We make cockpit gear for sailing yachts and sell it through marine dealers. Owners of 9 to 11 m yachts with wheel steering want help on long passages, so we need a belt-drive wheel autopilot: a control box and a motor drive.

1. Volume and cost: 5,000 sets a year, at a works cost of no more than €160 a set, tooling apart.
2. Boat side, already fixed: an AT5 belt 13 mm wide on a smooth wheel drum 380 mm across. The drive's belt axis lies 400 to 450 mm from the wheel's. The belt slips on the drum at about 310 N. The drive is held by a 6 mm clevis pin.
3. Working belt pull of 16 kgf (157 N) at about 100 mm/s, and 300 N for short peaks.
4. A 12 V boat battery, by a two-pin deck plug. No more than 36 W at the working pull.
5. Hard steering half of the time, for hours, in sun and still air of 30 °C. Being held against the rudder's stop must not burn it out.
6. Salt spray and waves over both units.
7. It senses its own heading, with the boat heeled or pitched up to 30°.
8. Course steps of 1° and 10° to either side, auto, standby, and adjustable rudder response. Standby must work with a dead controller.
9. One hand frees the wheel without power or tools, with 60 N at most, even at full belt pull.
10. Drive: body within 60 mm across and 180 mm long, nothing beyond 150 mm from its belt axis. Box: 150 wide, 130 high with its connectors, 55 deep, on two M4 screws 36 mm apart. Both together under 1.2 kg without leads.
11. Sockets for a wind vane and a hand remote.
12. Dealers swap either unit alone, and open both with hand tools.

We machine, mould, assemble and test. Suppliers nearby forge, cast, extrude, stamp, sinter, press rubber, bend sheet, plate, paint and make circuit boards.

The designer's answer:

**What the belt asks for**

I start at the belt. A small sprocket keeps the torque low, but the belt must not jump on it. With a 380 mm drum at 400 mm centres, a 20-tooth sprocket (pitch radius 15.9 mm) is wrapped by 128°, which puts seven teeth in mesh. At about 46 N a tooth they bear 320 N. A 15-tooth sprocket would have only five in mesh, or 230 N, and fail the 300 N peak. So it has 20 teeth.

The working torque is then 157 N × 15.9 mm = 2.5 N m, and 100 mm/s asks for about 60 rpm: 16 W at the shaft. A peak of 4.9 N m pulls 308 N. Both spans together can pull 440 N on the shaft, which is the load case for bearings, arm and pin. If a sea drives the rudder back, the belt slips on the drum at 310 N, so the gearbox needs no clutch of its own.

**Two units, and a drive in one line**

The compass must stay away from the motor's magnets. So compass, keys and electronics go in the box, motor and gears in the drive, with a plug between. That also lets a dealer swap either one.

A 36 mm motor beside its gearbox would be over 70 mm across, against a limit of 60. So motor, gears and sprocket share one axis.

The reduction is about 110:1. A worm at that ratio is perhaps 40% efficient; with a motor at 71% it would draw 16 / 0.4 / 0.71 = 56 W, against 36 allowed. Planetary gears at 73% fit. Two stages would need 10.5:1 each, which means a six-tooth sun in a 57-tooth ring. I take three stages of 4.8:1, with suns of 15 teeth, planets of 21 and a ring of 57, module 0.5. All three run in one ring gear, which saves parts.

The cost aim decides the motor: a stock brushed 545 can motor, with no encoder or brake. The compass closes the loop, and the bridge shorts the motor between corrections. It gives 13.3 N mm an ampere above 0.28 A. At 2.6 A that is 30.9 N mm × 110.6 × 0.73 = 2.5 N m at 62 rpm. At 4.9 A it is just over 4.9 N m. A comparator cuts the current at 5.2 A. Held there, the motor could pull some 330 N, so the belt slips first.

**Teeth, shaft and bearings**

At the peak, the first planets carry about 5.5 N a tooth, or 7 MPa at the root. That is a tenth of moulded acetal's strength when cool, and it runs quietly; its life in a housing at up to 80 °C has to be tested. The last stage carries 100 N a tooth, about 130 MPa, which would break acetal; the middle stage's 30 MPa would tire it. The last six planets are therefore sintered steel. The two sun carriers are metal injection moulded in 16MnCr5, with planet pins and sun in one piece. The output carrier is turned from 42CrMo4, with three pressed pins.

If the sprocket stood wholly beyond the housing's nose, the belt's middle would lie some 15 mm past the front bearing and load it with about 970 N, against a static rating of 1,040. I bore the sprocket out so that it reaches over the nose. The belt's middle is then 4.5 mm from the bearing. With 12.8 mm between the bearings, the front one (6801) bears 600 N and the rear one (6901) 160 N. The shaft is 316, because its end meets seawater. The lip seal has a ground 10 mm track of its own.

**Housing and heat**

The head joins barrel, nose and arm. Milled from solid it would be mostly chips, so at 5,000 a year it is die-cast in A380, then milled at its fits, conversion-coated and powder-coated. Its arm is 5.5 mm thick and cranked 10 mm, so that the belt's middle lies within the clevis eye's thickness. At the arm's root the pull is still 11.3 mm off the section's middle: 440 × 11.3 / 212 mm³ gives 23 MPa in bending, and the pull itself adds 2. Beside the eye's bore, where the lever's stop groove thins it, the two make some 35 MPa. A380 stands about 140 in fatigue.

Sleeve and motor adapter are round, and turned from 6061. Four M3 screws clamp the ring gear between head and adapter; the sleeve is 0.1 mm short so that it takes none of that force.

At working pull 31 W go in and 16 come out, so 15 W are heat. The adapter runs on round the motor's can as a jacket that reaches 34 mm back from its face, with thermal paste between. Without it the can would sit in still air inside a plastic cover. A current-sensitive thermal switch on the end cap opens if the motor keeps pulling against the rudder's stop.

Cover, belt guide and nose cone are moulded. The guide's web under the sprocket is only 0.8 mm, so it is glass-filled PBT, which doesn't swell when wet. A membrane lets the drive breathe, so that cold spray draws no water past the seals.

**Freeing the wheel**

A dog clutch inside the gearbox would have to slide under full torque and would need another seal. I slacken the belt instead. An acetal eccentric with 4.5 mm of throw sits between the clevis pin and the arm's eye. Half a turn moves the drive by 2 × 4.5 × cos 15° = 8.7 mm, and it ends 15° past centre, where the belt holds it. Releasing it at 440 N means lifting it back over centre against friction at eye and pin. At a friction of 0.2 that is 440 × (4.5 × sin 15° + 0.2 × 12.9) = 1.65 N m about the pin, or roughly 40 N on a grip 42 mm from it.

**The box**

Two ASA shells close on a foam strip. One board carries six switches, potentiometer and lamp on top, and the power stage beneath. A single neoprene seal serves all six keys. The standby key clears a latch that opens the motor bridge without the controller, and a watchdog clears the same latch. The lamp and the circuit's parts aren't in the model yet; they must be added, and their room checked.

The fluxgate hangs in a gimbal that swings 35° each way. A brass weight puts the centre of mass 11.6 mm below pivots of 1 mm, so friction leaves it 0.2 × 0.5 / 11.6, half a degree, off plumb. Silicone oil between the hubs damps it.

Gland, plug and two capped accessory sockets sit under a hood. An ear clamp bites into each 5 mm lead, behind the gland and in an anchor screwed to the motor, so a pull doesn't reach the joints inside.

**Putting it together**

The shaft goes into the head with its bearings. With the nose down, the ring gear and then the stages are stacked toward the motor, and adapter and tie screws close the gearbox. The cover screws on over the soldered lead. Belt guide, sprocket and cone follow, then the clutch. In the box, board, compass and connectors are fixed in the front shell, which is then lowered on the back and held by four screws.

**Check against the brief**

The release waits for every sum, change and test left open above or below, and for a steering program that stops pushing at the rudder's stop. That program is separate work, and no part of the model that follows.

- Volume: met; the moulds and the die suit 5,000 a year. Cost: not shown; every piece and the assembly have to be priced, and the sum held against €160. The brushed motor, the shared ring gear, the acetal first stage and the missing encoder serve it.
- Belt, drum and pin: they fit at 400 to 450 mm. The margin is thin: 320 N at the teeth against 308 N of peak pull and slip at 310 N. A test at 400 mm has to show that the belt slips before it jumps; if not, the sprocket must grow. A shorter centre distance would lose teeth in mesh.
- Pull and speed: by calculation 157 N at 103 mm/s and 308 N peak, if the gears reach 73%. The 73% is to be tested; at the 5.2 A limit, 300 N needs at least 66%.
- Power: 31 W for the motor and about 1 W for the logic, by a two-pin deck plug. That keeps within 36 W if the gears reach 65%, but a hot motor's magnets weaken, so the draw has to be measured hot.
- Duty: to be tested. I estimate 71 °C at the motor's end cap in hard steering in the sun. Working pull without any rest, in sun, would come close to the switch's opening point. If the motor keeps pushing against the rudder's stop, the switch opens within a minute, and steering is lost until it cools. So the steering program has to beep and stop pushing that way for 21 s, once the current has stayed above 4 A (a pull of 250 N) for 3 s. Even at 5.2 A the winding then takes 5.2² × 0.95 ohm × 3 / 24 = 3.2 W, no more than in hard steering. Whether 3 s are enough for a peak in heavy seas has to be tested.
- Sea: to be tested. A380 contains copper, so its masked fits rely on conversion coat and seals, and the open eye bore on that coat and grease. The motor adapter's outer band is still drawn bare, and must be anodised like the sleeve.
- Heel and pitch: met, 35° with the box's face upright; a sloping bulkhead takes its angle off that.
- Controls: the six keys and the knob are there; the steering program is separate work, to be tested. Standby: the latch answers it on paper, and has to be tried with the controller stopped. Freeing the wheel: met at about 40 N, with the friction to be tested.
- Drive: met, 52.6 mm across, 161 long, lever reaching 130. Box: met, 136 × 116 × 49 mm over gland and knob, with two M4 inserts at 36 mm. Mass: met, 1.05 kg estimated.
- Vane and remote: met, one three-pin socket each.
- Service: partly met. Either unit swaps alone, the cover unscrews and the box opens with a screwdriver. But the gearbox's screws lie under the belt guide, and a hard sealant there would keep dealers out. I bed the guide in a soft, neutral-curing silicone, so that a dealer can lever it off and bed it afresh. Its hold, and that the guide comes off whole, have to be tested; until then the gears are a works repair.

design.py (build123d, millimetres) builds the pieces and their assembly, and ends with product, the parts list, where each made piece names the folder of its shop programs. Its other words: bodies: what moves as one, the first standing still; joins: how the copies of a body hold; joints: a tree, each at 0 in the pose drawn; stops: copies that meet at the end of a range; couples: gears, screws, belts and cables; followers: pushed along until they touch; cables: drawn only; order: each copy with the way it comes from, and how far; show: about six seconds of the product at work; stands: false if it is held, hung or bolted down; mounted: what a wall, door or bench holds; planet: wheels on a carrier; bends: pressed aside as the other moves; part_of: the larger machine; yearly: how many are made in a year; spec: the ratings, loads, sizes and flows of such a product; drives: what moves each axis; tools: tool points with their payload. Part 1 of 3:

FILE: design.py
"""Belt-drive wheel autopilot for yachts: control box, motor drive, and their leads."""

from functools import cache
from math import acos, asin, cos, degrees, hypot, pi, radians, sin, sqrt, tan

from build123d import *


# ---------------------------------------------------------------- drive
# Its z runs along the shaft toward the sprocket, from the motor's face; its x runs along the arm.
BODY_D = 50
BRIGHT_TOP, BAND_TOP, HEAD_TOP = 13, 32, 49
BORE_D, SPIGOT_D, SPIGOT_L = 46, 45.9, 5  # the sleeve on its spigots
COVER_BORE, SKIRT_D, SKIRT_L = 46.1, 45.7, 12.5  # the cover on the adapter's skirt
GLAND_D, GLAND_W, GLAND_LAND = 43.7, 2, 1.2  # grooves for O-rings of 1.5 cord
COVER_THREAD, COVER_THREAD_L, FINE_PITCH, RELIEF_W, RELIEF_DEEP = 45, 6, 1, 2, 0.8  # M45 x 1; its O-ring locks the cover
COVER_THREAD_TOP, COVER_THREAD_END = COVER_THREAD_L - SKIRT_L + 0.5, -SKIRT_L - 1.5 * FINE_PITCH
LEAD_IN = 0.4
MOTOR_ROOM_D, MOTOR_ROOM_L, FLOOR_TOP = 41, 4.15, 5.8  # a recess, into which drills and taps run out
JACKET_D, JACKET_BORE, JACKET_L = 40, 36.2, 34  # the skirt runs on round the motor's can, and takes its heat through thermal paste
TIE_R, TIE_ANGLES, TIE_SEAT, TIE_SINK_D = 18.7, (45, 135, 225, 315), 39.8, 8  # four tie screws
M3_CLEAR, M3_SINK_D, M3_SINK_DEEP = 3.4, 6.72, 0.3
DOWEL_ANGLE, DOWEL_D, DOWEL_L, DOWEL_SEAT_D, DOWEL_SLOT, DOWEL_IN_HEAD = 29, 3, 10, 2.99, 3.1, 4  # two dowels clock head, ring gear and adapter

COVER_L, COVER_WALL = 80, 1.8
COVER_ROWS = [(BODY_D / 2, 0), (24.4, -16), (22.5, -36), (20, -49), (16.4, -61), (8.4, -COVER_L)]

# Lead: two cores of 0.75 mm2; an ear clamp sinks into the sheath, and its ear takes pull and twist
CABLE_D, CORE_D = 5, 1.8
CLAMP_BORE, CLAMP_BAND, CLAMP_W, EAR_W, EAR_R = 4.3, 0.5, 5, 3.2, 5.2
# A greased, ribbed seal sits in the cover's tail. The pocket's bore squeezes it on the lead by 20 to 27%; lengthwise it is free, so no length sets the squeeze
TAIL_HOLE, TAIL_FLOOR, TAIL_POCKET_D, TAIL_POCKET_L, TAIL_BOSS_D, TAIL_ROOT = 5.4, 1.8, 8.5, 7.5, 11.8, 4
GROMMET_D, GROMMET_BORE, GROMMET_L, GROMMET_RIBS, GROMMET_RIB_W, GROMMET_RIB_H = 9, 4.4, 5, 3, 1, 0.45
GROMMET_SEAT = TAIL_FLOOR - COVER_L
# The anchor is screwed to the motor; it stands clear of seal and cover by more than their lengths stray, and its nose keeps the seal in
ANCHOR_PLAY, ANCHOR_L, ANCHOR_W, ANCHOR_T, ANCHOR_BACK, ANCHOR_NOSE_D, ANCHOR_SLOT = 1.2, 8, 10, 7, 5.5, 7.6, 5.6
ANCHOR_NOSE, ANCHOR_END = GROMMET_SEAT + GROMMET_L + ANCHOR_PLAY, GROMMET_SEAT + TAIL_POCKET_L + ANCHOR_PLAY
ANCHOR_TOP, CLAMP_Z = ANCHOR_END + ANCHOR_L, ANCHOR_END + (ANCHOR_L - CLAMP_W) / 2
ANCHOR_SPAN, ANCHOR_LEG, ANCHOR_KNEE, ANCHOR_FOOT_W, ANCHOR_FOOT_T, ANCHOR_HOLE = 20, 2.8, -58, 32, 2, 2.4

# Closed can motor of the 545 size: 13 boss, two M3 at 25, shaft of 1/8 inch, and two M2 in the end cap, as for an encoder
MOTOR_D, MOTOR_L, MOTOR_CAP, MOTOR_TAG, MOTOR_TAG_X, MOTOR_TAG_W = 35.8, 50, 7, 6, 11.8, 3.6
MOTOR_BOSS_D, MOTOR_BOSS_H, MOTOR_SHAFT_D, MOTOR_SHAFT_L, MOTOR_SCREW_X = 13, 4.5, 3.175, 11, 12.5
END_HOLES, END_HOLE_D, END_HOLE_L = [(0, -13), (0, 13)], 2, 4
CUTOUT_AT, CUTOUT_D, CUTOUT_T, CUTOUT_TAG, CUTOUT_TAG_X = (8.4, 7.9), 9, 3.5, 3, 2.5  # a thermal switch, bedded in silicone on the end cap; the motor's current heats it as it does the winding

# Three planetary stages of 4.8 to 1 in one ring; only the first, lightly loaded planets are plastic. Teeth, pins and washers run in 2 g of synthetic grease that suits acetal
MODULE, PRESSURE_ANGLE, SHIFT, BACKLASH = 0.5, 20, 0.15, 0.04
TOOTH_LEAD, PUNCH_LAND = 0.4, 0.15  # chamfers end in a flat, so that the punch has no feather edge
SUN_TEETH, PLANET_TEETH, PLANETS = 15, 21, 3
RING_TEETH = SUN_TEETH + 2 * PLANET_TEETH
STAGE_RATIO = 1 + RING_TEETH / SUN_TEETH
ORBIT_R = MODULE * (SUN_TEETH + PLANET_TEETH) / 2
FACE_W, END_PLAY, WASHER_T, CARRIER_T, CARRIER_D, OUT_CARRIER_T, OUT_CARRIER_D = 5, 0.1, 0.3, 3, 26, 5.3, 27
STAGE_L = WASHER_T + FACE_W + CARRIER_T + 2 * END_PLAY
WASHER_Z = [FLOOR_TOP + k * STAGE_L for k in range(3)]
PLANET_Z = [z + WASHER_T + END_PLAY for z in WASHER_Z]
CARRIER_Z = [z + FACE_W + END_PLAY for z in PLANET_Z]
OUT_CARRIER_TOP = CARRIER_Z[2] + OUT_CARRIER_T
WASHER_D, WASHER_BORE = 27, 9.2  # they drop through the ring gear and lie on the planets
RING_D, RING_SEAT_D, RING_TIP_D, RING_L = 41.35, 41.5, 27.6, 28.3
RING_TOP = FLOOR_TOP + RING_L
STUB_D, STUB_L = 4, 4.7  # a sun carrier's pins are in one with it
PIN_D, PIN_L, PIN_SEAT_D = 4.01, 10, 3.99  # the last carrier's are 4 m6, pressed flush with its far face
CENTRE_PIN_D, CENTRE_PIN_L, CENTRE_PIN_Z, CENTRE_SEAT_L, CENTRE_RUN_D = 2, 20, 14, 7, 2.1  # m6 pin in an H7 seat
PINION_BORE, PINION_L = 3.15, FACE_W  # pressed flush with the shaft's end
PLANET_BORE, STEEL_PLANET_BORE = 4.2, 4.15

# Output shaft, with a collar between ball bearings 6901 and 6801; the front one stands inside the sprocket, 4.5 from the belt's middle.
# At 440 N of belt pull they bear 160 and 600 N, against static ratings of 1460 and 1040
SHAFT_D, COLLAR_D, DRIVE_D, DRIVE_FLATS, DRIVE_PLAY = 12, 14.4, 11, 8, 0.06  # bearing seats ground k5
REAR_BEARING_D, REAR_BEARING_W, FRONT_BEARING_D, FRONT_BEARING_W, FRONT_BEARING_Z = 24, 6, 21, 5, 50.5  # in H7 seats
CIRCLIP_LAND, CIRCLIP_GROOVE_D, CIRCLIP_GROOVE_W, CIRCLIP_T = 1.8, 25.2, 1.3, 1.2  # DIN 472
REAR_BEARING_Z = RING_TOP + CIRCLIP_LAND + CIRCLIP_GROOVE_W
COLLAR_Z = REAR_BEARING_Z + REAR_BEARING_W
SHOULDER_D, SHOULDER_Z = 18.4, FRONT_BEARING_Z + FRONT_BEARING_W + END_PLAY
# The seal's sprung lip faces the sea, packed with grease, and its second lip faces the bearing; no bearing touches its track
TRACK_D, LIP_SEAL_D, LIP_SEAL_W, LIP_SEAL_Z = 10, 20, 4, 56.5
TAPER_Z, TAPER_ANGLE = 61.3, 30  # the track ends in a taper down to 8.4, which leads the seal on (DIN 3760) and seats the sprocket
NOSE_D, NOSE_TOP = 24.8, 60.7
# The drive breathes through a membrane in a bay under the belt guide, so that cold spray draws no water past its seals
BREATHER_ANGLE, BREATHER_D, BAY_W, BAY_DEEP = 90, 7, 8, 1

# Sprocket for the boat's AT5 belt (ISO 17396), 13 wide: seven teeth in mesh bear 320 N, and the peak torque pulls 308
# The belt is the overload clutch: at about 310 N it slips on the boat's smooth drum, whether the motor or the sea drives it
SPROCKET_TEETH, SPROCKET_D, GAP_W, GAP_DEEP, GAP_ANGLE = 20, 30.6, 3.7, 1.1, 50
SPROCKET_Z, FLANGE_Z, HUB_TOP = 50.8, 64.3, 73.5
SPROCKET_GAP = 1  # lengthwise, to nose and belt guide; the shaft floats 0.42 at most
PITCH_R, BELT_Z = SPROCKET_TEETH * 5 / (2 * pi), (SPROCKET_Z + FLANGE_Z) / 2
RECESS_D, RECESS_Z, SEAT_D, SEAT_FLATS, SEAT_PLAY, SEAT_LEAD = 25.6, NOSE_TOP + SPROCKET_GAP, 8.5, 6.5, 0.1, 1.1  # two flats drive it
SEAT_Z, TAPER_TIP = (TAPER_Z + (TRACK_D - d) / 2 / tan(radians(TAPER_ANGLE)) for d in (SEAT_D - SEAT_PLAY, 0))
SHAFT_TOP, END_THREAD, END_THREAD_L, END_SCREW_L, END_WASHER_T = HUB_TOP - 0.3, 4, 8, 8, 1  # an M4 screw draws it on the shaft's taper
FLANGE_D, FLANGE_BORE, FLANGE_T = 44.2, 21.1, 0.8
FLANGE_SEAT_D, STAKE_D, STAKE_BORE, STAKE_T = 21, 22.4, 18.6, 0.5  # the seat's rim is staked over the flange, as on any flanged pulley
HUB_D, HUB_RELIEF_Z, CONE_MOUTH, CONE_THREAD_END = 18, FLANGE_Z + 2 * FLANGE_T, 1.9, 10  # M18 x 1 for the cone, which is only a cap
# The belt's inner flange also shuts the tie screws' wells. Under the sprocket it is a thin web, and its plastic doesn't swell when wet
GUIDE_D, GUIDE_BORE, GUIDE_STEP_D, GUIDE_T, GUIDE_PEG_L = 47, 25.4, 31.8, SPROCKET_Z - HEAD_TOP, 4
CONE_D, CONE_RIM, CONE_ANGLE, CONE_TIP_R, CONE_WALL = 48, 0.9, 50, 13, 1.8

HEAD_D, HEAD_DRAFT, CORE_DRAFT, HEAD_EDGE, HEAD_BLEND = 52.6, 1.2, 3, 1.5, 7
ARM_L, ARM_ROOT_D, EYE_D, ARM_T, ARM_EDGE = 78, 51, 32.4, 5.5, 1.2
CRANK_FROM, CRANK_TO, CRANK_RISE, CRANK_R = 37, 55, 10, 18
EYE_TOP = HEAD_TOP + CRANK_RISE
POCKET_R, POCKET_W, POCKET_TOP, POCKETS = 17.1, 5.6, 45, [(-2, 26), (90, 32), (180, 32), (270, 32)]  # middle and arc of each

# Clutch: a greased eccentric on the boat's 6 mm clevis pin, turned 15 degrees past centre. The belt's middle lies within
# both the eye and the pin's bore, so that its pull doesn't cock the drive; 440 N of it ask 39 N at the grip, at a friction of 0.2
EYE_BORE, JOURNAL_D, BUSH_D, BUSH_T, BUSH_GAP = 20, 19.75, 29, 4, 0.2
THROW, CLEVIS_HOLE, PAST_CENTRE, CLUTCH_SWING = 4.5, 6.1, 15, 180
BUSH_SCREW_X, PIN_BOSS_D, DOG_AT, DOG_D, DOG_L = -3.8, 8.4, (-1.3, 5.9), 5, 3
BUSH_CORES, BUSH_CORE_D, BUSH_FLOOR = [(3.8, 6), (-6.2, 3.3)], 2.8, 2
WAVE_D, WAVE_BORE, WAVE_T, WAVE_H, WAVE_PRESS = 25.6, 21.4, 0.3, 1.4, 0.2  # 2.3 high when free
# The lever swings clockwise round the arm's tip, and stays 29 or more from the turning cone; the clevis reaches in from the side that it leaves free.
LEVER_D, LEVER_T, LEVER_L, LEVER_W, LEVER_LIFT, LEVER_FLOOR = 31, 4, 52, 13, 0.4, 1.5
GRIP_ANGLE, GRIP_L, GRIP_W, GRIP_H, GRIP_WALL = 145, 25, 11, 11, 2.4  # the angle counts from the throw
GRIP_R = LEVER_L - (LEVER_W - GRIP_W + GRIP_L) / 2
STOP_R, STOP_W, STOP_DEEP, LUG_W, LUG_ARC = 12.9, 3.2, 3, 2.4, 20

# ---------------------------------------------------------------- control box
BOX_W, BOX_H, BOX_D, BOX_CORNER, BOX_EDGE = 135, 84, 40, 7, 2.5
WALL, DRAFT, SEAM_Z = 2.5, 1, 6
CEILING = BOX_D - WALL
GROOVE_IN, GROOVE_W, GROOVE_Z, TONGUE_IN, STRIP_W, STRIP_H, STRIP_FITTED = 1.1, 2.2, 2.6, 1.3, 2, 2.5, 1.7  # a foam strip, squeezed by a third
RIM_W, RIM_TOP, RIB_T, RIB_H, GUSSET_L = 4.9, 11.5, 1.5, 4, 14.6  # they keep the back from bowing off the strip
CASE_SCREWS = [(x, y) for x in (-56.5, 56.5) for y in (-31, 31)]
POST_TOP, POST_D, POST_BORE, POST_FLOOR, BOSS_D, PILLAR_D, PILOT_D, SCREW_CLEAR = 24, 9.2, 6.2, 3, 7.2, 6.6, 2.3, 3.2
INSERTS, INSERT_D, INSERT_L = [(-26, 26), (10, 26)], 5, 6  # two M4 at 36 for the boat's bracket
BEEPER_AT, VENT_AT, VENT_HOLE, VENT_D, VENT_T = (-24, 31), (-15, 30), 5, 10, 0.3  # a membrane lets sound and air through the back
HOOD_W, HOOD_H, HOOD_LIP, HOOD_WALL, HOOD_CORNER, HOOD_DRAFT = 107, 26, -53.5, 2, 1.5, 4
PORT_Z, PORT_HOLE, GLAND_X, SOCKET_X = 21, 12.3, -41, (-17.5, 9, 35.5)
SOCKET_FLAT = 5  # from a socket's axis to the flat that keeps it from turning in the wall
KEY_X, COURSE_Y, MODE_Y = (-37, -11), (24, 2.5), -22
COURSE_KEY_D, MODE_KEY_D, KEY_PLAY, KEY_PROUD = 13.2, 16, 0.4, 0.8
# A key clicks its switch through a rubber buffer, and lands on the switch's housing before 30 N reach the contact
KEY_WALL, KEY_FLANGE, KEY_FLANGE_T, KEY_LIFT, KEY_TRAVEL, BUFFER_D, BUFFER_H = 1, 1.2, 1.2, 0.3, 1, 8, 4
# A cemented collar clamps the key seal's bead against a land under the flange; its spigot butts on the land, and so sets the squeeze to a quarter
KEY_STEM_D, KEY_COLLAR_D, KEY_COLLAR_L, KEY_SPIGOT_D, BEAD_D, BEAD_BORE, BEAD_H, BEAD_FITTED = 10.6, 15, 2, 12.7, 14.7, 12.4, 1.6, 1.2
COURSE_KEYS = [(x, y) for y in COURSE_Y for x in KEY_X]
MODE_KEYS = [(x, MODE_Y) for x in KEY_X]
KEYS = COURSE_KEYS + MODE_KEYS
KNOB_AT, KNOB_D, KNOB_TOP_D, KNOB_H, KNOB_GAP, FLUTES = (21, MODE_Y), 18.4, 16.4, 8.6, 0.5, 12
TICK_R, TICKS = 10.7, 7
LAMP_AT, LENS_D, LENS_SEAT, LENS_STEM_D, LENS_L = (21, 2.5), 4.5, 0.8, 3.1, 10.5

SOCKET_THREAD, SOCKET_BACK, SOCKET_FLANGE, SOCKET_FRONT, CAP_THREAD, CUP_L, CUP_PITCH = 12, 5.8, 2, 8, 14, 1.8, 4.4
CAP_D, CAP_L, PLUG_L, GLAND_L, DECK_PLUG_D, DECK_PLUG_L = 19.5, 8, 29.5, 31, 23, 40
PLUG_RING_D, PLUG_RING_END, PLUG_GRIP_D, PLUG_GRIP_END, PLUG_SHANK_D = 17, 17.2, 15, 26.5, 10  # ring and grip turn as one, and stand 15 out of the hood
DECK_PIN_D, DECK_PIN_L, DECK_PIN_X, CAP_STUD_Y, GLAND_PITCH, GLAND_BACK, GLAND_NUT_T = 4, 10, 3.5, 5, 1.5, 7, 2.8
SUPPLY_CLAMP_Z = -GLAND_BACK - 0.5  # the gland grips the supply lead, and a clamp behind it stops a harder pull

# Board and what stands on it
BOARD_T, POT_FRONT, POT_BUSH_D, POT_BUSH_L, POT_SHAFT_D, POT_SHAFT_L, SPLINES, SPLINE_L, POT_TURN = 1.6, 10, 7, 5, 6, 10, 18, 4.6, 300
POT_PINS, POT_LUGS, POT_PIN_HOLE, POT_SLOT = [(x, 7.5) for x in (-2.5, 0, 2.5)], [(-4.8, 0), (4.8, 0)], 1.1, (1.3, 2.4)
BOARD_TOP = CEILING - POT_FRONT
BOARD_Z = BOARD_TOP - BOARD_T
# Its lower edge leaves the sockets' wires room to bend aside as it passes
BOARD_OUTLINE = [(-50.5, -28), (30, -28), (30, -11), (24, -11), (24, 37), (-50.5, 37), (-50.5, 24.5), (-59, 24.5), (-59, -24.5), (-50.5, -24.5)]
BOARD_CORNER, PILLARS = 1, [(-55, 19), (-55, -19), (7, 13), (7, -24)]
SWITCH_W, SWITCH_BODY, SWITCH_RIM, SWITCH_H, SWITCH_HEAD, SWITCH_TRAVEL = 12, 3.5, 4.3, 7.3, 3.8, 0.3
SWITCH_PINS = [(x, y) for x in (-6.25, 6.25) for y in (-2.5, 2.5)]
KEY_FOOT = SWITCH_BODY + KEY_TRAVEL
TRAY_AT, TRAY_W, TRAY_H, TRAY_CORNER, TRAY_WALL, WEB_T, TRAY_NOTCH_W, TRAY_NOTCH_H = (-24, 1), 50, 70, 6, 2, 0.8, 8, 2.8
WEB_TOP = KEY_FOOT + KEY_COLLAR_L + BEAD_FITTED  # the keys' lands lie on it; the beads hang under it, so that its wet side is smooth
FRAME_H, FRAME_WALL = 3, 1.3
POWER_PITCH, SIGNAL_PITCH, POWER_PLUG_H, SIGNAL_PLUG_H, POWER_PIN_HOLE, SIGNAL_PIN_HOLE = 3.96, 2.5, 16.5, 9.8, 1.7, 0.95  # JST VH and XH
SUPPLY_AT, MOTOR_AT, VANE_AT, REMOTE_AT, COMPASS_PLUG_AT = (-41, -10), (-11, -10), (11.5, -8), (17.5, -0.5), (14, 32)

# Compass in its gimbal: 20 g hang 11.6 below pivots of 1 mm, and so stand within half a degree of plumb at a friction of 0.2.
# A drop of silicone oil of 600000 cSt between the hubs damps both axes
COMPASS_AT, SWING = (43, 10, BOX_D / 2), 35
GIMBAL_D, GIMBAL_BORE, GIMBAL_H, GIMBAL_HUB, PEG_D, PEG_R, RUN_PLAY = 28, 24, 4.4, 11.5, 2, 6, 0.3
# Each pivot is a brass screw with a journal at its tip. A pair is run in until the tips touch, backed off a quarter turn (roll) or a half (pitch), and locked with adhesive
PIVOT_D, PIVOT_JOURNAL_L, PIVOT_THREAD, PIVOT_PITCH, PIVOT_THREAD_Z, PIVOT_L, PIVOT_SLOT_W, PIVOT_SLOT_DEEP = 1, 2, 2, 0.4, 2.9, 6.5, 0.4, 0.7
PIVOT_RUN_D, PIVOT_RUN_L, PIVOT_BOSS_D, OIL_GAP, ROLL_FLOAT, PITCH_FLOAT = 1.1, 1.7, 4.2, 0.3, PIVOT_PITCH / 4, PIVOT_PITCH / 2
SUPPORT_X, SUPPORT_T, SUPPORT_BACK, SUPPORT_END = 15.3, 2, 11.5, 2.5
ROLL_BOSS_END, PITCH_PAD_END = 15.8, 19.3
ROLL_FLOOR, PITCH_FLOOR = GIMBAL_HUB - OIL_GAP - PIVOT_RUN_L, SUPPORT_X - OIL_GAP - PIVOT_RUN_L
SUPPORT_HALF = PEG_R * cos(radians(SWING)) - PEG_D / 2  # the ring's pegs stop on the arm's edges
SUPPORT_PILLARS, SUPPORT_FOOT, FOOT_D, FOOT_RING_H = [(33, 30), (45, 30)], COMPASS_AT[2] + SUPPORT_HALF, 9, 1.5
CRADLE_D, CRADLE_TOP, CRADLE_BOTTOM, CRADLE_FLOOR, CRADLE_WALL = 17.4, 3, -15, -3, 1.5
WEIGHT_D, WEIGHT_L, WEIGHT_TOP, WEIGHT_TIP_D, WEIGHT_TAPER, COIL_D, COIL_H = 14.2, 11, -11, 9, 3, 14, 7

# ---------------------------------------------------------------- how the units lie
DRIVE_AT, DRIVE_YAW, DRIVE_PITCH, DRIVE_ROLL = (103.2, -20, 29), 4.9, 10, -13
DRIVE = Pos(DRIVE_AT) * Rot(Z=-DRIVE_YAW) * Rot(X=DRIVE_PITCH - 90) * Rot(Z=DRIVE_ROLL)
EYE = DRIVE * Pos(ARM_L, 0, EYE_TOP)
GIMBAL = Pos(COMPASS_AT) * Rot(X=SWING - 90)
LOOSE_CAP = Pos(-30.5, -64, 12.25) * Rot(Y=-128)
DECK_PLUG = Pos(-53.5, -117.5, DECK_PLUG_D / 2) * Rot(Z=32) * Rot(X=-90)
FLIP = Rot(X=180)


# ---------------------------------------------------------------- shared outlines
def lean(length, angle=DRAFT):
    """How far a drafted wall moves over this length."""
    return length * tan(radians(angle))


def polar(r, angle):
    return r * cos(radians(angle)), r * sin(radians(angle))


def section(*points):
    """Half section (r, z) of a round piece."""
    with BuildSketch(Plane.XZ) as half:
        with BuildLine():
            Polyline(*points, close=True)
        make_face()
    return half.sketch


def peg(d, start, end, draft=0.0):
    """A round boss or core pin, d across at its start and tapering toward its end."""
    plane = Plane((0, 0, start), (1, 0, 0), (0, 0, 1 if end > start else -1))
    length = abs(end - start)
    return Solid.make_cone(d / 2, d / 2 - lean(length, draft), length, plane) if draft else Solid.make_cylinder(d / 2, length, plane)


def ring(outer_d, bore_d, height, start=0.0):
    with BuildPart() as part:
        add(peg(outer_d, start, start + height))
        add(peg(bore_d, start, start + height), mode=Mode.SUBTRACT)
    return part.part


def case_outline(z, inset=0.0):
    """The box's outline on the plane z, inset from its drafted outside; it is widest at the seam."""
    grow = lean(BOX_D - SEAM_Z - abs(z - SEAM_Z)) - inset
    with BuildSketch(Plane.XY.offset(z)) as outline:
        RectangleRounded(BOX_W + 2 * grow, BOX_H + 2 * grow, BOX_CORNER + grow)
    return outline.sketch


def belt_outline(big_d, small_d, distance):
    """Two circles, the second along x, and their tangents."""
    angle = 90 - degrees(asin((big_d - small_d) / 2 / distance))
    (x0, y0), (x1, y1) = polar(big_d / 2, angle), polar(small_d / 2, angle)
    with BuildSketch() as outline:
        with BuildLine():
            ThreePointArc((x0, y0), (-big_d / 2, 0), (x0, -y0))
            Line((x0, -y0), (distance + x1, -y1))
            ThreePointArc((distance + x1, -y1), (distance + small_d / 2, 0), (distance + x1, y1))
            Line((distance + x1, y1), (x0, y0))
        make_face()
    return outline.sketch


def arc_slot(r, middle, arc, width, z=0.0):
    """A round-ended slot along an arc about the origin."""
    with BuildSketch(Plane.XY.offset(z)) as slot:
        SlotArc(Edge.make_circle(r, start_angle=middle - arc / 2, end_angle=middle + arc / 2), width)
    return slot.sketch


def gear_outline(teeth, shift, thinner=BACKLASH, root_r=None, tip_r=None):
    """Involute teeth, the first one on +x."""
    pitch_r, pressure = MODULE * teeth / 2, radians(PRESSURE_ANGLE)
    base_r = pitch_r * cos(pressure)
    root_r, tip_r = root_r or pitch_r + MODULE * (shift - 1.25), tip_r or pitch_r + MODULE * (shift + 1)
    thick = MODULE * (pi / 2 + 2 * shift * tan(pressure)) - thinner
    foot_r = max(base_r, root_r)
    radii = (foot_r, foot_r + 0.4 * (tip_r - foot_r), tip_r)
    halves = [degrees(thick / (2 * pitch_r) + tan(pressure) - pressure - tan(acos(base_r / r)) + acos(base_r / r)) for r in radii]
    step, edges = 360 / teeth, []
    for at in (k * step for k in range(teeth)):
        for side in (-1, 1):
            edges.append(Edge.make_three_point_arc(*[polar(r, at + side * half) for r, half in zip(radii, halves)]))
            if root_r < foot_r:
                edges.append(Edge.make_line(polar(root_r, at + side * halves[0]), polar(foot_r, at + side * halves[0])))
        edges.append(Edge.make_three_point_arc(*[polar(tip_r, at + side * halves[2]) for side in (-1, 0, 1)]))
        edges.append(Edge.make_three_point_arc(*[polar(root_r, at + a) for a in (halves[0], step / 2, step - halves[0])]))
    return Face(Wire(edges))


def gear(teeth, shift, width, aft_lead=True):
    """A gear on z = 0, with the ends of its teeth chamfered to slide into mesh."""
    land_r = MODULE * (teeth / 2 + shift + 1) - PUNCH_LAND
    with BuildPart() as wheel:
        extrude(gear_outline(teeth, shift), amount=width, dir=(0, 0, 1))
        for z, way in [(width, -1)] + [(0, 1)] * aft_lead:
            revolve(section((land_r - TOOTH_LEAD, z), (land_r + 1, z), (land_r + 1, z + way * TOOTH_LEAD), (land_r, z + way * TOOTH_LEAD)), mode=Mode.SUBTRACT)
    return wheel.part


def two_flats(d, across):
    """A round with two flats, which carries torque."""
    with BuildSketch() as flats:
        Circle(d / 2)
        Rectangle(across, 2 * d, mode=Mode.INTERSECT)
    return flats.sketch


# ---------------------------------------------------------------- drive: housing
def crank_outline(rear=ARM_T, front=0.0):
    """The cranked arm seen from the side, between two depths below its front face."""
    slope = (hypot(CRANK_TO - CRANK_FROM, CRANK_RISE) - (CRANK_TO - CRANK_FROM)) / CRANK_RISE
    with BuildSketch(Plane.XZ) as side:
        with BuildLine():
            a, b = [FilletPolyline((-ARM_L, HEAD_TOP - d), (CRANK_FROM + slope * min(d, ARM_T), HEAD_TOP - d), (CRANK_TO + slope * min(d, ARM_T), EYE_TOP - d),
                                   (2 * ARM_L, EYE_TOP - d), radius=CRANK_R) for d in (front, rear)]
            Line(a @ 0, b @ 0)
            Line(a @ 1, b @ 1)
        make_face()
    return side.sketch


@cache
def head_skin():
    """Barrel, cranked arm and nose as they leave the die."""
    under, blend_r = HEAD_TOP - ARM_T, HEAD_D / 2 + 0.7 * HEAD_BLEND
    with BuildPart() as arm:
        extrude(crank_outline(), amount=HEAD_D, both=True)
        with BuildSketch(Plane.XZ):  # the arm thickens into the barrel
            with BuildLine():
                blend = RadiusArc((blend_r, under), (blend_r - HEAD_BLEND, under - HEAD_BLEND), -HEAD_BLEND)
                Polyline(blend @ 1, (0, under - HEAD_BLEND), (0, under), blend @ 0)
            make_face()
        revolve()
        with BuildSketch(Plane.XY.offset(EYE_TOP + 1)):
            add(belt_outline(ARM_ROOT_D, EYE_D, ARM_L))
        extrude(amount=-CRANK_RISE - 2 * HEAD_BLEND, taper=HEAD_DRAFT, mode=Mode.INTERSECT)
        tip = arm.edges().filter_by(GeomType.CIRCLE).filter_by(lambda e: e.center().X > ARM_L).sort_by(Axis.Z)
        fillet([tip[0], tip[-1]], ARM_EDGE)
    with BuildPart() as barrel:
        add(peg(HEAD_D, HEAD_TOP, BAND_TOP, HEAD_DRAFT))
        fillet(barrel.edges().sort_by(Axis.Z)[-1], HEAD_EDGE)
    with BuildPart() as skin:
        add(barrel.part.rotate(Axis.Z, 180))
        add(arm.part)
        add(peg(NOSE_D, HEAD_TOP, NOSE_TOP, HEAD_DRAFT))
    return skin.part


def head_pockets():
    """What the die cores out between the tie screws, and the groove whose ends stop the clutch."""
    with BuildPart() as pockets:
        for middle, span in POCKETS:
            extrude(arc_slot(POCKET_R, middle, span, POCKET_W, RING_TOP - 1), amount=POCKET_TOP - RING_TOP + 1, taper=CORE_DRAFT)
        fillet(pockets.edges().group_by(Axis.Z)[-1], 1)
        arc = CLUTCH_SWING + LUG_ARC - degrees((STOP_W - LUG_W - lean(STOP_DEEP, CORE_DRAFT)) / STOP_R)
        extrude(Pos(ARM_L, 0) * arc_slot(STOP_R, 0, arc, STOP_W, EYE_TOP), amount=-STOP_DEEP, taper=CORE_DRAFT)
    return pockets.part


@cache
def make_head():
    end, groove, clip = BAND_TOP - SPIGOT_L, BAND_TOP - GLAND_LAND, RING_TOP + CIRCLIP_LAND
    rear_r, front_r, seal_r = REAR_BEARING_D / 2, FRONT_BEARING_D / 2, LIP_SEAL_D / 2
    with BuildPart() as head:
        add(head_skin())
        revolve(section((0, BAND_TOP), (SPIGOT_D / 2, BAND_TOP), (SPIGOT_D / 2, groove), (GLAND_D / 2, groove), (GLAND_D / 2, groove - GLAND_W),
                        (SPIGOT_D / 2, groove - GLAND_W), (SPIGOT_D / 2, end + LEAD_IN), (SPIGOT_D / 2 - LEAD_IN, end), (0, end)))
        # Seats for the ring gear, the circlip, both bearings and the lip seal, each with its shoulder
        revolve(section((0, end), (RING_SEAT_D / 2 + LEAD_IN, end), (RING_SEAT_D / 2, end + LEAD_IN), (RING_SEAT_D / 2, RING_TOP),
                        (rear_r + LEAD_IN, RING_TOP), (rear_r, RING_TOP + LEAD_IN), (rear_r, clip), (CIRCLIP_GROOVE_D / 2, clip), (CIRCLIP_GROOVE_D / 2, REAR_BEARING_Z),
                        (rear_r, REAR_BEARING_Z), (rear_r, COLLAR_Z), (front_r + LEAD_IN, COLLAR_Z), (front_r, COLLAR_Z + LEAD_IN), (front_r, SHOULDER_Z),
                        (SHOULDER_D / 2, SHOULDER_Z), (SHOULDER_D / 2, LIP_SEAL_Z), (seal_r, LIP_SEAL_Z), (seal_r, NOSE_TOP - LEAD_IN),
                        (seal_r + LEAD_IN, NOSE_TOP), (0, NOSE_TOP)), mode=Mode.SUBTRACT)
        with Locations(polar(TIE_R, DOWEL_ANGLE)):
            add(peg(DOWEL_SEAT_D, RING_TOP, RING_TOP + DOWEL_IN_HEAD + 0.6), mode=Mode.SUBTRACT)
        add(head_pockets(), mode=Mode.SUBTRACT)
        with Locations(*[polar(TIE_R, angle) for angle in TIE_ANGLES]):
            add(peg(M3_CLEAR, RING_TOP, HEAD_TOP), mode=Mode.SUBTRACT)
            add(peg(TIE_SINK_D, TIE_SEAT, HEAD_TOP + 1), mode=Mode.SUBTRACT)
        with BuildSketch(Plane.XY.offset(HEAD_TOP)):  # the breather's bay drains at the rim, and a hole joins it to a pocket
            SlotCenterPoint(polar(HEAD_D / 2, BREATHER_ANGLE), polar(POCKET_R, BREATHER_ANGLE), BAY_W)
        extrude(amount=-BAY_DEEP, mode=Mode.SUBTRACT)
        with Locations(polar(POCKET_R, BREATHER_ANGLE)):
            add(peg(M3_CLEAR, POCKET_TOP - 1, HEAD_TOP), mode=Mode.SUBTRACT)
        under = EYE_TOP - ARM_T
        revolve(Pos(ARM_L, 0) * section((0, under), (EYE_BORE / 2 + LEAD_IN, under), (EYE_BORE / 2, under + LEAD_IN), (EYE_BORE / 2, EYE_TOP), (0, EYE_TOP)),
                Axis((ARM_L, 0, 0), (0, 0, 1)), mode=Mode.SUBTRACT)
    return head.part


def make_gear_sleeve():
    length = BAND_TOP - BRIGHT_TOP - END_PLAY
    with BuildPart() as sleeve:
        add(peg(BODY_D, 0, length))
        add(peg(BORE_D, 0, length), mode=Mode.SUBTRACT)
        rims = sleeve.edges().filter_by(GeomType.CIRCLE).group_by(SortBy.RADIUS)
        chamfer(rims[0], LEAD_IN)  # lets the O-rings in
        chamfer(rims[1], LEAD_IN / 2)
    return sleeve.part


def make_motor_adapter():
    r, end, relief = SPIGOT_D / 2, BRIGHT_TOP + SPIGOT_L, COVER_THREAD_L - SKIRT_L
    thread_r, skirt_r, jacket_r, bore_r = COVER_THREAD / 2, SKIRT_D / 2, JACKET_D / 2, JACKET_BORE / 2
    with BuildPart() as adapter:
        revolve(section((MOTOR_BOSS_D / 2 + 0.05, 0), (MOTOR_ROOM_D / 2, 0), (MOTOR_ROOM_D / 2, -MOTOR_ROOM_L), (bore_r, -MOTOR_ROOM_L),
                        (bore_r, LEAD_IN - JACKET_L), (bore_r + LEAD_IN, -JACKET_L), (jacket_r - LEAD_IN, -JACKET_L), (jacket_r, LEAD_IN - JACKET_L), (jacket_r, -SKIRT_L),
                        (thread_r - RELIEF_DEEP, -SKIRT_L), (thread_r, RELIEF_DEEP - SKIRT_L), (thread_r, relief + RELIEF_W), (skirt_r, relief + RELIEF_W + LEAD_IN),
                        (skirt_r, 0), (BODY_D / 2 - LEAD_IN / 2, 0), (BODY_D / 2, LEAD_IN / 2),
                        (BODY_D / 2, BRIGHT_TOP - LEAD_IN / 2), (BODY_D / 2 - LEAD_IN / 2, BRIGHT_TOP), (r, BRIGHT_TOP), (r, end - LEAD_IN), (r - LEAD_IN, end),
                        (RING_SEAT_D / 2 + LEAD_IN, end), (RING_SEAT_D / 2, end - LEAD_IN), (RING_SEAT_D / 2, FLOOR_TOP), (MOTOR_BOSS_D / 2 + 0.05, FLOOR_TOP)))
        for root_d, z, width in ((GLAND_D, BRIGHT_TOP + GLAND_LAND, GLAND_W), (GLAND_D, -GLAND_LAND - GLAND_W, GLAND_W), (COVER_THREAD - 2 * RELIEF_DEEP, relief, RELIEF_W)):
            revolve(section((root_d / 2, z), (r, z), (r, z + width), (root_d / 2, z + width)), mode=Mode.SUBTRACT)
        with Locations(*[polar(TIE_R, angle) for angle in TIE_ANGLES]):
            add(peg(3, 0, FLOOR_TOP), mode=Mode.SUBTRACT)
        with Locations(polar(TIE_R, DOWEL_ANGLE)):
            add(peg(DOWEL_SEAT_D, 0, FLOOR_TOP), mode=Mode.SUBTRACT)
        with Locations((-MOTOR_SCREW_X, 0, FLOOR_TOP), (MOTOR_SCREW_X, 0, FLOOR_TOP)):
            CounterSinkHole(M3_CLEAR / 2, M3_SINK_D / 2 + M3_SINK_DEEP, FLOOR_TOP, 90)
    return adapter.part


def make_motor_cover():
    floor, mouth, seat_r, thread_r = TAIL_ROOT - COVER_L, GROMMET_SEAT + TAIL_POCKET_L, COVER_BORE / 2, COVER_THREAD / 2
    pocket_r, boss_r, hole_r = TAIL_POCKET_D / 2 + lean(TAIL_POCKET_L, 0.6), TAIL_BOSS_D / 2, TAIL_HOLE / 2
    with BuildPart() as cover:
        with BuildSketch(Plane.XZ):
            with BuildLine():
                outer = Spline(*COVER_ROWS)
                inner = Spline((thread_r - FINE_PITCH / 2 - 0.1, COVER_THREAD_END), (thread_r - 1, -24), *[(r - COVER_WALL - 0.1, z) for r, z in COVER_ROWS[2:-1]], (COVER_ROWS[-1][0] - 0.1, floor))
                Polyline(outer @ 1, (hole_r, -COVER_L), (hole_r, GROMMET_SEAT), (TAIL_POCKET_D / 2, GROMMET_SEAT), (pocket_r, mouth - LEAD_IN), (pocket_r + LEAD_IN, mouth),
                         (boss_r, mouth), (boss_r + lean(mouth - floor), floor), inner @ 1)
                Polyline(inner @ 0, (thread_r, COVER_THREAD_END), (thread_r, COVER_THREAD_TOP), (seat_r, COVER_THREAD_TOP + 0.5), (seat_r, -LEAD_IN), (seat_r + LEAD_IN, 0), outer @ 0)
            make_face()
        revolve()
        fillet(cover.faces().sort_by(Axis.Z)[0].edges(), 1)
    return cover.part


def anchor_blank():
    """Stands on the motor's end cap on two feet; the lead is laid in from the side, with its clamp's ear in a slot."""
    sole, out, toe = -MOTOR_L, ANCHOR_SPAN / 2, ANCHOR_FOOT_W / 2
    half = [(ANCHOR_W / 2, ANCHOR_END), (ANCHOR_W / 2, CLAMP_Z), (out, ANCHOR_KNEE), (out, sole - ANCHOR_FOOT_T), (toe, sole - ANCHOR_FOOT_T), (toe, sole),
            (out - ANCHOR_LEG, sole), (out - ANCHOR_LEG, ANCHOR_KNEE + 1), (ANCHOR_W / 2, ANCHOR_TOP)]
    with BuildPart() as anchor:
        with BuildSketch(Plane.YZ):
            Polygon(*half, *[(-y, z) for y, z in half[::-1]], align=None)
        extrude(amount=ANCHOR_T / 2, both=True, taper=DRAFT)
        with BuildSketch(Plane.YZ):
            with Locations((0, (ANCHOR_END + ANCHOR_TOP) / 2)):
                Rectangle(ANCHOR_W, ANCHOR_TOP - ANCHOR_END)
        extrude(amount=-ANCHOR_BACK, taper=DRAFT)
        add(peg(ANCHOR_NOSE_D, ANCHOR_NOSE, ANCHOR_END + 0.2))
        with BuildSketch(Plane.XY.offset(ANCHOR_NOSE)):
            Circle(ANCHOR_SLOT / 2)
            Polygon(*[(x, side * (ANCHOR_SLOT / 2 + lean(x))) for x, side in ((0, -1), (ANCHOR_T, -1), (ANCHOR_T, 1), (0, 1))], align=None)
        extrude(amount=ANCHOR_TOP - ANCHOR_NOSE, mode=Mode.SUBTRACT)
        with BuildSketch(Plane.YZ):
            with Locations((0, CLAMP_Z + CLAMP_W / 2)):
                Rectangle(EAR_W + END_PLAY, CLAMP_W + END_PLAY)
        extrude(amount=-ANCHOR_BACK, taper=-DRAFT, mode=Mode.SUBTRACT)
    return anchor.part


def make_lead_anchor():
    with BuildPart() as anchor:
        add(anchor_blank())
        with Locations(*END_HOLES):
            add(peg(ANCHOR_HOLE, 1 - MOTOR_L, ANCHOR_KNEE), mode=Mode.SUBTRACT)
    return anchor.part


# ---------------------------------------------------------------- drive: gearing
def ring_outline():
    with BuildSketch() as outline:
        Circle(RING_D / 2)
        with PolarLocations(TIE_R + M3_CLEAR / 2, len(TIE_ANGLES), TIE_ANGLES[0]):
            SlotCenterToCenter(M3_CLEAR, M3_CLEAR, mode=Mode.SUBTRACT)
        with PolarLocations(TIE_R + DOWEL_SLOT / 2, 1, DOWEL_ANGLE):  # both dowels stand in this slot
            SlotCenterToCenter(DOWEL_SLOT, DOWEL_SLOT, mode=Mode.SUBTRACT)
    return outline.sketch


def ring_gaps():
    return gear_outline(RING_TEETH, -SHIFT, -BACKLASH, RING_TIP_D / 2, MODULE * (RING_TEETH / 2 + 1.25 - SHIFT))


def make_ring_gear():
    with BuildPart() as ring:
        with BuildSketch():
            add(ring_outline())
            add(ring_gaps(), mode=Mode.SUBTRACT)
        extrude(amount=RING_L)
    return ring.part


def make_motor_pinion():
    with BuildPart() as pinion:
        add(gear(SUN_TEETH, SHIFT, PINION_L, aft_lead=False))
        add(peg(PINION_BORE, 0, PINION_L), mode=Mode.SUBTRACT)
        chamfer(pinion.faces().sort_by(Axis.Z)[-1].inner_wires()[0].edges(), LEAD_IN / 2)
    return pinion.part


def planet_gear(bore):
    with BuildPart() as planet:
        add(gear(PLANET_TEETH, -SHIFT, FACE_W))
        add(peg(bore, 0, FACE_W), mode=Mode.SUBTRACT)
        for z, way in ((0, 1), (FACE_W, -1)):
            add(peg(bore + 2 * (PUNCH_LAND + TOOTH_LEAD), z, z + way * TOOTH_LEAD, 45), mode=Mode.SUBTRACT)
    return planet.part


def make_planet():
    return planet_gear(PLANET_BORE)


def make_steel_planet():
    return planet_gear(STEEL_PLANET_BORE)


def make_sun_carrier():
    top = STAGE_L - END_PLAY
    with BuildPart() as carrier:
        with PolarLocations(ORBIT_R, PLANETS):
            add(peg(STUB_D, 0, -STUB_L))
        chamfer(carrier.edges().group_by(Axis.Z)[0], LEAD_IN)
        add(peg(CARRIER_D, 0, CARRIER_T))
        fillet([wire.edge() for wire in carrier.faces().filter_by(Plane.XY).filter_by_position(Axis.Z, -0.1, 0.1)[0].inner_wires()], 0.5)
        add(gear(SUN_TEETH, SHIFT, top - CARRIER_T, aft_lead=False).moved(Pos(Z=CARRIER_T)))
        add(peg(CENTRE_RUN_D, 0, top), mode=Mode.SUBTRACT)
    return carrier.part


def make_output_carrier():
    with BuildPart() as carrier:
        with BuildSketch():
            Circle(OUT_CARRIER_D / 2)
            add(two_flats(DRIVE_D, DRIVE_FLATS), mode=Mode.SUBTRACT)
            with PolarLocations(ORBIT_R, PLANETS):
                Circle(PIN_SEAT_D / 2, mode=Mode.SUBTRACT)
        extrude(amount=OUT_CARRIER_T)
    return carrier.part


def make_thrust_washer():
    with BuildPart() as washer:
        with BuildSketch():
            Circle(WASHER_D / 2)
            Circle(WASHER_BORE / 2, mode=Mode.SUBTRACT)
        extrude(amount=WASHER_T)
    return washer.part


def make_output_shaft():
    end, r, step = CARRIER_Z[2], SHAFT_D / 2, FRONT_BEARING_Z + FRONT_BEARING_W
    drive_r, seat_r, track_r = (DRIVE_D - DRIVE_PLAY) / 2, (SEAT_D - SEAT_PLAY) / 2, TRACK_D / 2
    with BuildPart() as shaft:
        revolve(section((0, end), (drive_r - LEAD_IN, end), (drive_r, end + LEAD_IN), (drive_r, OUT_CARRIER_TOP), (r - LEAD_IN, OUT_CARRIER_TOP), (r, OUT_CARRIER_TOP + LEAD_IN),
                        (r, COLLAR_Z), (COLLAR_D / 2, COLLAR_Z), (COLLAR_D / 2, FRONT_BEARING_Z), (r, FRONT_BEARING_Z), (r, step), (r - LEAD_IN, step + LEAD_IN),
                        (track_r, step + LEAD_IN), (track_r, TAPER_Z), (seat_r, SEAT_Z), (seat_r, SHAFT_TOP - SEAT_LEAD),
                        (seat_r - SEAT_LEAD, SHAFT_TOP), (0, SHAFT_TOP)))
        for across, start, stop in ((DRIVE_FLATS - DRIVE_PLAY, end, OUT_CARRIER_TOP), (SEAT_FLATS - SEAT_PLAY, SEAT_Z, SHAFT_TOP)):
            with Locations(*[(side * (across + SHAFT_D) / 2, 0, (start + stop) / 2) for side in (-1, 1)]):
                Box(SHAFT_D, SHAFT_D, stop - start, mode=Mode.SUBTRACT)
        add(peg(CENTRE_PIN_D, end, end + CENTRE_SEAT_L), mode=Mode.SUBTRACT)
        add(peg(END_THREAD, SHAFT_TOP, SHAFT_TOP - END_THREAD_L), mode=Mode.SUBTRACT)
        add(peg(END_THREAD - 0.7, SHAFT_TOP, SHAFT_TOP - END_THREAD_L - 2), mode=Mode.SUBTRACT)
    return shaft.part


# ---------------------------------------------------------------- drive: output and clutch
def belt_gap():
    """Corners of one tooth gap on +x."""
    tip_x, root_x, root_w = sqrt(SPROCKET_D**2 - GAP_W**2) / 2, SPROCKET_D / 2 - GAP_DEEP, GAP_W - 2 * lean(GAP_DEEP, GAP_ANGLE / 2)
    return [(tip_x, -GAP_W / 2), (root_x, -root_w / 2), (root_x, root_w / 2), (tip_x, GAP_W / 2)]


def sprocket_blank():
    """The sprocket before its flange is staked on."""
    with BuildPart() as sprocket:
        with BuildSketch(Plane.XY.offset(SPROCKET_Z)):
            Circle(SPROCKET_D / 2)
            with PolarLocations(0, SPROCKET_TEETH):
                Polygon((SPROCKET_D, 0), *belt_gap()[::-1], align=None, mode=Mode.SUBTRACT)
        extrude(amount=FLANGE_Z - SPROCKET_Z)
        r, root_r, seat_r = HUB_D / 2, HUB_D / 2 - RELIEF_DEEP, FLANGE_SEAT_D / 2
        revolve(section((0, FLANGE_Z), (seat_r, FLANGE_Z), (seat_r, HUB_RELIEF_Z), (root_r, HUB_RELIEF_Z), (root_r, HUB_RELIEF_Z + RELIEF_W), (r, HUB_RELIEF_Z + RELIEF_W),
                        (r, HUB_TOP - RELIEF_DEEP), (root_r, HUB_TOP), (0, HUB_TOP)))
        add(peg(RECESS_D, SPROCKET_Z, RECESS_Z), mode=Mode.SUBTRACT)  # it reaches over the head's nose
        revolve(section((0, TAPER_Z), (TRACK_D / 2, TAPER_Z), (0, TAPER_TIP)), mode=Mode.SUBTRACT)
        extrude(Pos(Z=RECESS_Z) * two_flats(SEAT_D, SEAT_FLATS), amount=HUB_TOP - RECESS_Z, mode=Mode.SUBTRACT)
    return sprocket.part


def make_sprocket():
    face = FLANGE_Z + FLANGE_T
    with BuildPart() as sprocket:
        add(sprocket_blank())
        add(ring(STAKE_D, STAKE_BORE, HUB_RELIEF_Z - face, face), mode=Mode.SUBTRACT)
        add(ring(STAKE_D, STAKE_BORE, STAKE_T, face))
    return sprocket.part


def make_belt_guide():
    with BuildPart() as guide:
        with PolarLocations(TIE_R, len(TIE_ANGLES), TIE_ANGLES[0]):  # plugs, bedded in sealant
            add(peg(TIE_SINK_D - 0.2, 0, -GUIDE_PEG_L, DRAFT))
        chamfer(guide.edges().group_by(Axis.Z)[0], LEAD_IN)
        with PolarLocations(TIE_R, len(TIE_ANGLES), TIE_ANGLES[0]):
            add(peg(TIE_SINK_D - 2.4, -GUIDE_PEG_L, 0, DRAFT), mode=Mode.SUBTRACT)
        with BuildSketch():
            Circle(GUIDE_D / 2)
            Circle(GUIDE_BORE / 2, mode=Mode.SUBTRACT)
        extrude(amount=GUIDE_T)
        chamfer(guide.faces().sort_by(Axis.Z)[-1].outer_wire().edges(), LEAD_IN)
        add(peg(GUIDE_STEP_D, GUIDE_T, GUIDE_T - SPROCKET_GAP, 2 * DRAFT), mode=Mode.SUBTRACT)
    return guide.part


def make_belt_flange():
    with BuildPart() as flange:
        with BuildSketch():
            Circle(FLANGE_D / 2)
            Circle(FLANGE_BORE / 2, mode=Mode.SUBTRACT)
        extrude(amount=FLANGE_T)
    return flange.part

def make_nose_cone():
    r, seat, slope, bore_r = CONE_D / 2, FLANGE_T, tan(radians(CONE_ANGLE)), HUB_D / 2
    centre = CONE_RIM + r / slope - CONE_TIP_R / sin(radians(CONE_ANGLE))
    inner_r = r - CONE_WALL / cos(radians(CONE_ANGLE)) + (CONE_RIM - seat) * slope
    with BuildPart() as cone:
        with BuildSketch(Plane.XZ):
            with BuildLine():
                tip = CenterArc((0, centre), CONE_TIP_R, CONE_ANGLE, 90 - CONE_ANGLE)
                dome = CenterArc((0, centre), CONE_TIP_R - CONE_WALL, CONE_ANGLE, 90 - CONE_ANGLE)
                Polyline(tip @ 0, (r, CONE_RIM), (r + 0.05, 0), (FLANGE_D / 2 + 0.35, 0), (FLANGE_D / 2 + 0.3, seat), (inner_r, seat), dome @ 0)
                Line(tip @ 1, dome @ 1)
            make_face()
        revolve()
        # The socket screws on the hub until the rim lies on the flange, and takes a thread locker for plastics, which a hand can break
        core_r = bore_r - FINE_PITCH / 2
        roof = [seat + (inner_r - x) / slope + CONE_WALL / 2 for x in (core_r, bore_r + 1.7)]
        revolve(section((bore_r, CONE_MOUTH), (bore_r, CONE_THREAD_END), (core_r, CONE_THREAD_END), (core_r, roof[0]), (bore_r + 1.7, roof[1]), (bore_r + 1.5, CONE_MOUTH)))
    return cone.part


def make_eccentric():
    face, wave_seat = -ARM_T - BUSH_GAP, -ARM_T - WAVE_H
    with BuildPart() as bush:
        revolve(section((0, face - BUSH_T), (BUSH_D / 2 - 0.1, face - BUSH_T), (BUSH_D / 2, face), (WAVE_D / 2 + 0.3, face), (WAVE_D / 2 + 0.25, wave_seat),
                        (JOURNAL_D / 2 + 0.03, wave_seat), (JOURNAL_D / 2 - 0.03, -LEAD_IN), (JOURNAL_D / 2 - 0.03 - LEAD_IN, 0), (0, 0)))
        fillet(bush.edges().sort_by(Axis.Z)[0], 1.2)
        with Locations((THROW, 0)):  # the pin's bore runs on through the lever
            add(peg(PIN_BOSS_D, 0, LEVER_T, DRAFT))
            add(peg(CLEVIS_HOLE, LEVER_T, face - BUSH_T), mode=Mode.SUBTRACT)
        with Locations((BUSH_SCREW_X, 0)):
            add(peg(PILOT_D + 0.2, 0, face - BUSH_T, 0.6), mode=Mode.SUBTRACT)
        for (x, y), d in ((DOG_AT, DOG_D), *((spot, BUSH_CORE_D) for spot in BUSH_CORES)):  # sockets for the lever's dogs, and cores that even the wall
            with Locations((x, y), (x, -y)):
                add(peg(d, 0, face - BUSH_T + BUSH_FLOOR, 0.6), mode=Mode.SUBTRACT)
    return bush.part


def make_clutch_lever():
    grip_at = polar(GRIP_R, GRIP_ANGLE)
    with BuildPart() as lever:
        with BuildSketch(Plane.XY.offset(LEVER_LIFT)) as plan:
            Circle(LEVER_D / 2)
            with Locations(polar(LEVER_L / 2, GRIP_ANGLE)):
                SlotOverall(LEVER_L, LEVER_W, rotation=GRIP_ANGLE)
            fillet([corner for corner in plan.vertices() if 0 < Vector(corner).dot(Vector(polar(1, GRIP_ANGLE))) < LEVER_D / 2], LEVER_W / 2)
        extrude(amount=LEVER_T - LEVER_LIFT, taper=2 * DRAFT)
        fillet(lever.faces().sort_by(Axis.Z)[-1].edges(), 0.8)
        add(peg(BUSH_D + 0.6, 0, LEVER_LIFT))  # only the hub bears on the eye
        with BuildSketch(Plane.XY.offset(LEVER_T)):
            with Locations(grip_at):
                SlotOverall(GRIP_L, GRIP_W, rotation=GRIP_ANGLE)
        extrude(amount=GRIP_H - LEVER_T, taper=2 * DRAFT)
        fillet(lever.faces().sort_by(Axis.Z)[-1].edges(), 2)
        with BuildSketch(Plane.XY.offset(LEVER_LIFT)):
            with Locations(grip_at):
                SlotOverall(GRIP_L - 2 * GRIP_WALL, GRIP_W - 2 * GRIP_WALL, rotation=GRIP_ANGLE)
        extrude(amount=GRIP_H - LEVER_LIFT - GRIP_WALL, taper=DRAFT, mode=Mode.SUBTRACT)
        extrude(arc_slot(STOP_R, CLUTCH_SWING / 2 + PAST_CENTRE, LUG_ARC, LUG_W), amount=0.4 - STOP_DEEP, taper=DRAFT)
        with Locations(DOG_AT, (DOG_AT[0], -DOG_AT[1])):
            add(peg(DOG_D - RUN_PLAY, 0, -DOG_L, DRAFT))
            add(peg(DOG_D / 2, -DOG_L, 1, DRAFT), mode=Mode.SUBTRACT)
        with Locations((THROW, 0)):
            add(peg(PIN_BOSS_D + RUN_PLAY, 0, LEVER_T, DRAFT), mode=Mode.SUBTRACT)
        with Locations((BUSH_SCREW_X, 0)):
            add(peg(SCREW_CLEAR, LEVER_T, 0), mode=Mode.SUBTRACT)
            add(peg(6.1, LEVER_T, LEVER_FLOOR, DRAFT), mode=Mode.SUBTRACT)
    return lever.part


# ---------------------------------------------------------------- control box
def port(x):
    """Where a socket or gland seats on the drafted lower wall; z points outward."""
    return Pos(x, -BOX_H / 2 - lean(BOX_D - PORT_Z), PORT_Z) * Rot(X=90 - DRAFT)


def flatted(d, flat, start, end):
    """A shank or hole with one flat, toward +y."""
    with BuildPart() as shank:
        with BuildSketch(Plane.XY.offset(start)):
            Circle(d / 2)
            with Locations((0, flat)):
                Rectangle(d, d, align=(Align.CENTER, Align.MIN), mode=Mode.SUBTRACT)
        extrude(amount=end - start)
    return shank.part


def tray_outline(grow=0.0):
    with BuildSketch() as outline:
        with Locations(TRAY_AT):
            RectangleRounded(TRAY_W + 2 * grow, TRAY_H + 2 * grow, TRAY_CORNER + grow)
    return outline.sketch


@cache
def make_front_shell():
    tongue_z, lip = GROOVE_Z + STRIP_FITTED, Plane((0, HOOD_LIP, PORT_Z), (1, 0, 0), (0, 1, 0))
    reach = -HOOD_LIP - BOX_H / 2 + WALL / 2
    with BuildPart() as outside:
        extrude(case_outline(SEAM_Z), amount=BOX_D - SEAM_Z, taper=DRAFT)
        fillet(outside.faces().sort_by(Axis.Z)[-1].edges(), BOX_EDGE)
    with BuildPart() as shell:
        with BuildSketch(lip):  # the hood keeps spray off the sockets
            RectangleRounded(HOOD_W, HOOD_H, HOOD_CORNER)
        extrude(amount=reach, taper=-DRAFT)
        with BuildSketch(lip):
            RectangleRounded(HOOD_W - 2 * HOOD_WALL, HOOD_H - 2 * HOOD_WALL, HOOD_CORNER)
        extrude(amount=reach, taper=HOOD_DRAFT, mode=Mode.SUBTRACT)
        add(outside.part)
        extrude(case_outline(SEAM_Z, TONGUE_IN), amount=tongue_z - SEAM_Z)
        with BuildPart(mode=Mode.SUBTRACT) as room:
            extrude(Pos(Z=tongue_z - SEAM_Z) * case_outline(SEAM_Z, WALL - lean(SEAM_Z - tongue_z)), amount=CEILING - tongue_z, taper=DRAFT)
            fillet(room.faces().sort_by(Axis.Z)[-1].edges(), 1)
        for places, d, end in ((CASE_SCREWS, BOSS_D, POST_TOP), (PILLARS, PILLAR_D, BOARD_TOP), (SUPPORT_PILLARS, PILLAR_D, SUPPORT_FOOT)):
            with Locations(*places):
                add(peg(d, CEILING, end, DRAFT))
                add(peg(PILOT_D + 0.2, end, CEILING - 0.2, 0.6), mode=Mode.SUBTRACT)
        with BuildSketch(Plane.XY.offset(CEILING)):  # the key seal is glued into this frame
            add(tray_outline(FRAME_WALL + 0.1))
            add(tray_outline(0.1), mode=Mode.SUBTRACT)
        extrude(amount=-FRAME_H)
        for places, d in ((COURSE_KEYS, COURSE_KEY_D), (MODE_KEYS, MODE_KEY_D)):
            with Locations(*places):
                add(peg(d + 2 * KEY_PLAY, CEILING, BOX_D), mode=Mode.SUBTRACT)
        with Locations(KNOB_AT):
            add(peg(POT_BUSH_D + 0.3, CEILING, BOX_D), mode=Mode.SUBTRACT)
            add(peg(POT_BUSH_D + 2.6, CEILING, CEILING + 0.8), mode=Mode.SUBTRACT)  # gland for an O-ring
            with PolarLocations(TICK_R, TICKS, 0, 180, endpoint=True):
                with Locations((0, 0, BOX_D)):
                    Box(1.6, 1, 0.6, mode=Mode.SUBTRACT)
        with Locations(LAMP_AT):
            add(peg(LENS_STEM_D + 0.2, CEILING, BOX_D), mode=Mode.SUBTRACT)
            add(peg(LENS_D + 0.2, BOX_D - LENS_SEAT, BOX_D), mode=Mode.SUBTRACT)
        with Locations((GLAND_X, -BOX_H / 2 + 1, PORT_Z)):
            Cylinder(PORT_HOLE / 2, 2 * WALL, rotation=(90, 0, 0), mode=Mode.SUBTRACT)
        with Locations(*[(x, -BOX_H / 2 + 1, PORT_Z) for x in SOCKET_X]):
            add(flatted(PORT_HOLE, SOCKET_FLAT + (PORT_HOLE - SOCKET_THREAD) / 2, -WALL, WALL), rotation=(90, 0, 0), mode=Mode.SUBTRACT)
    return shell.part
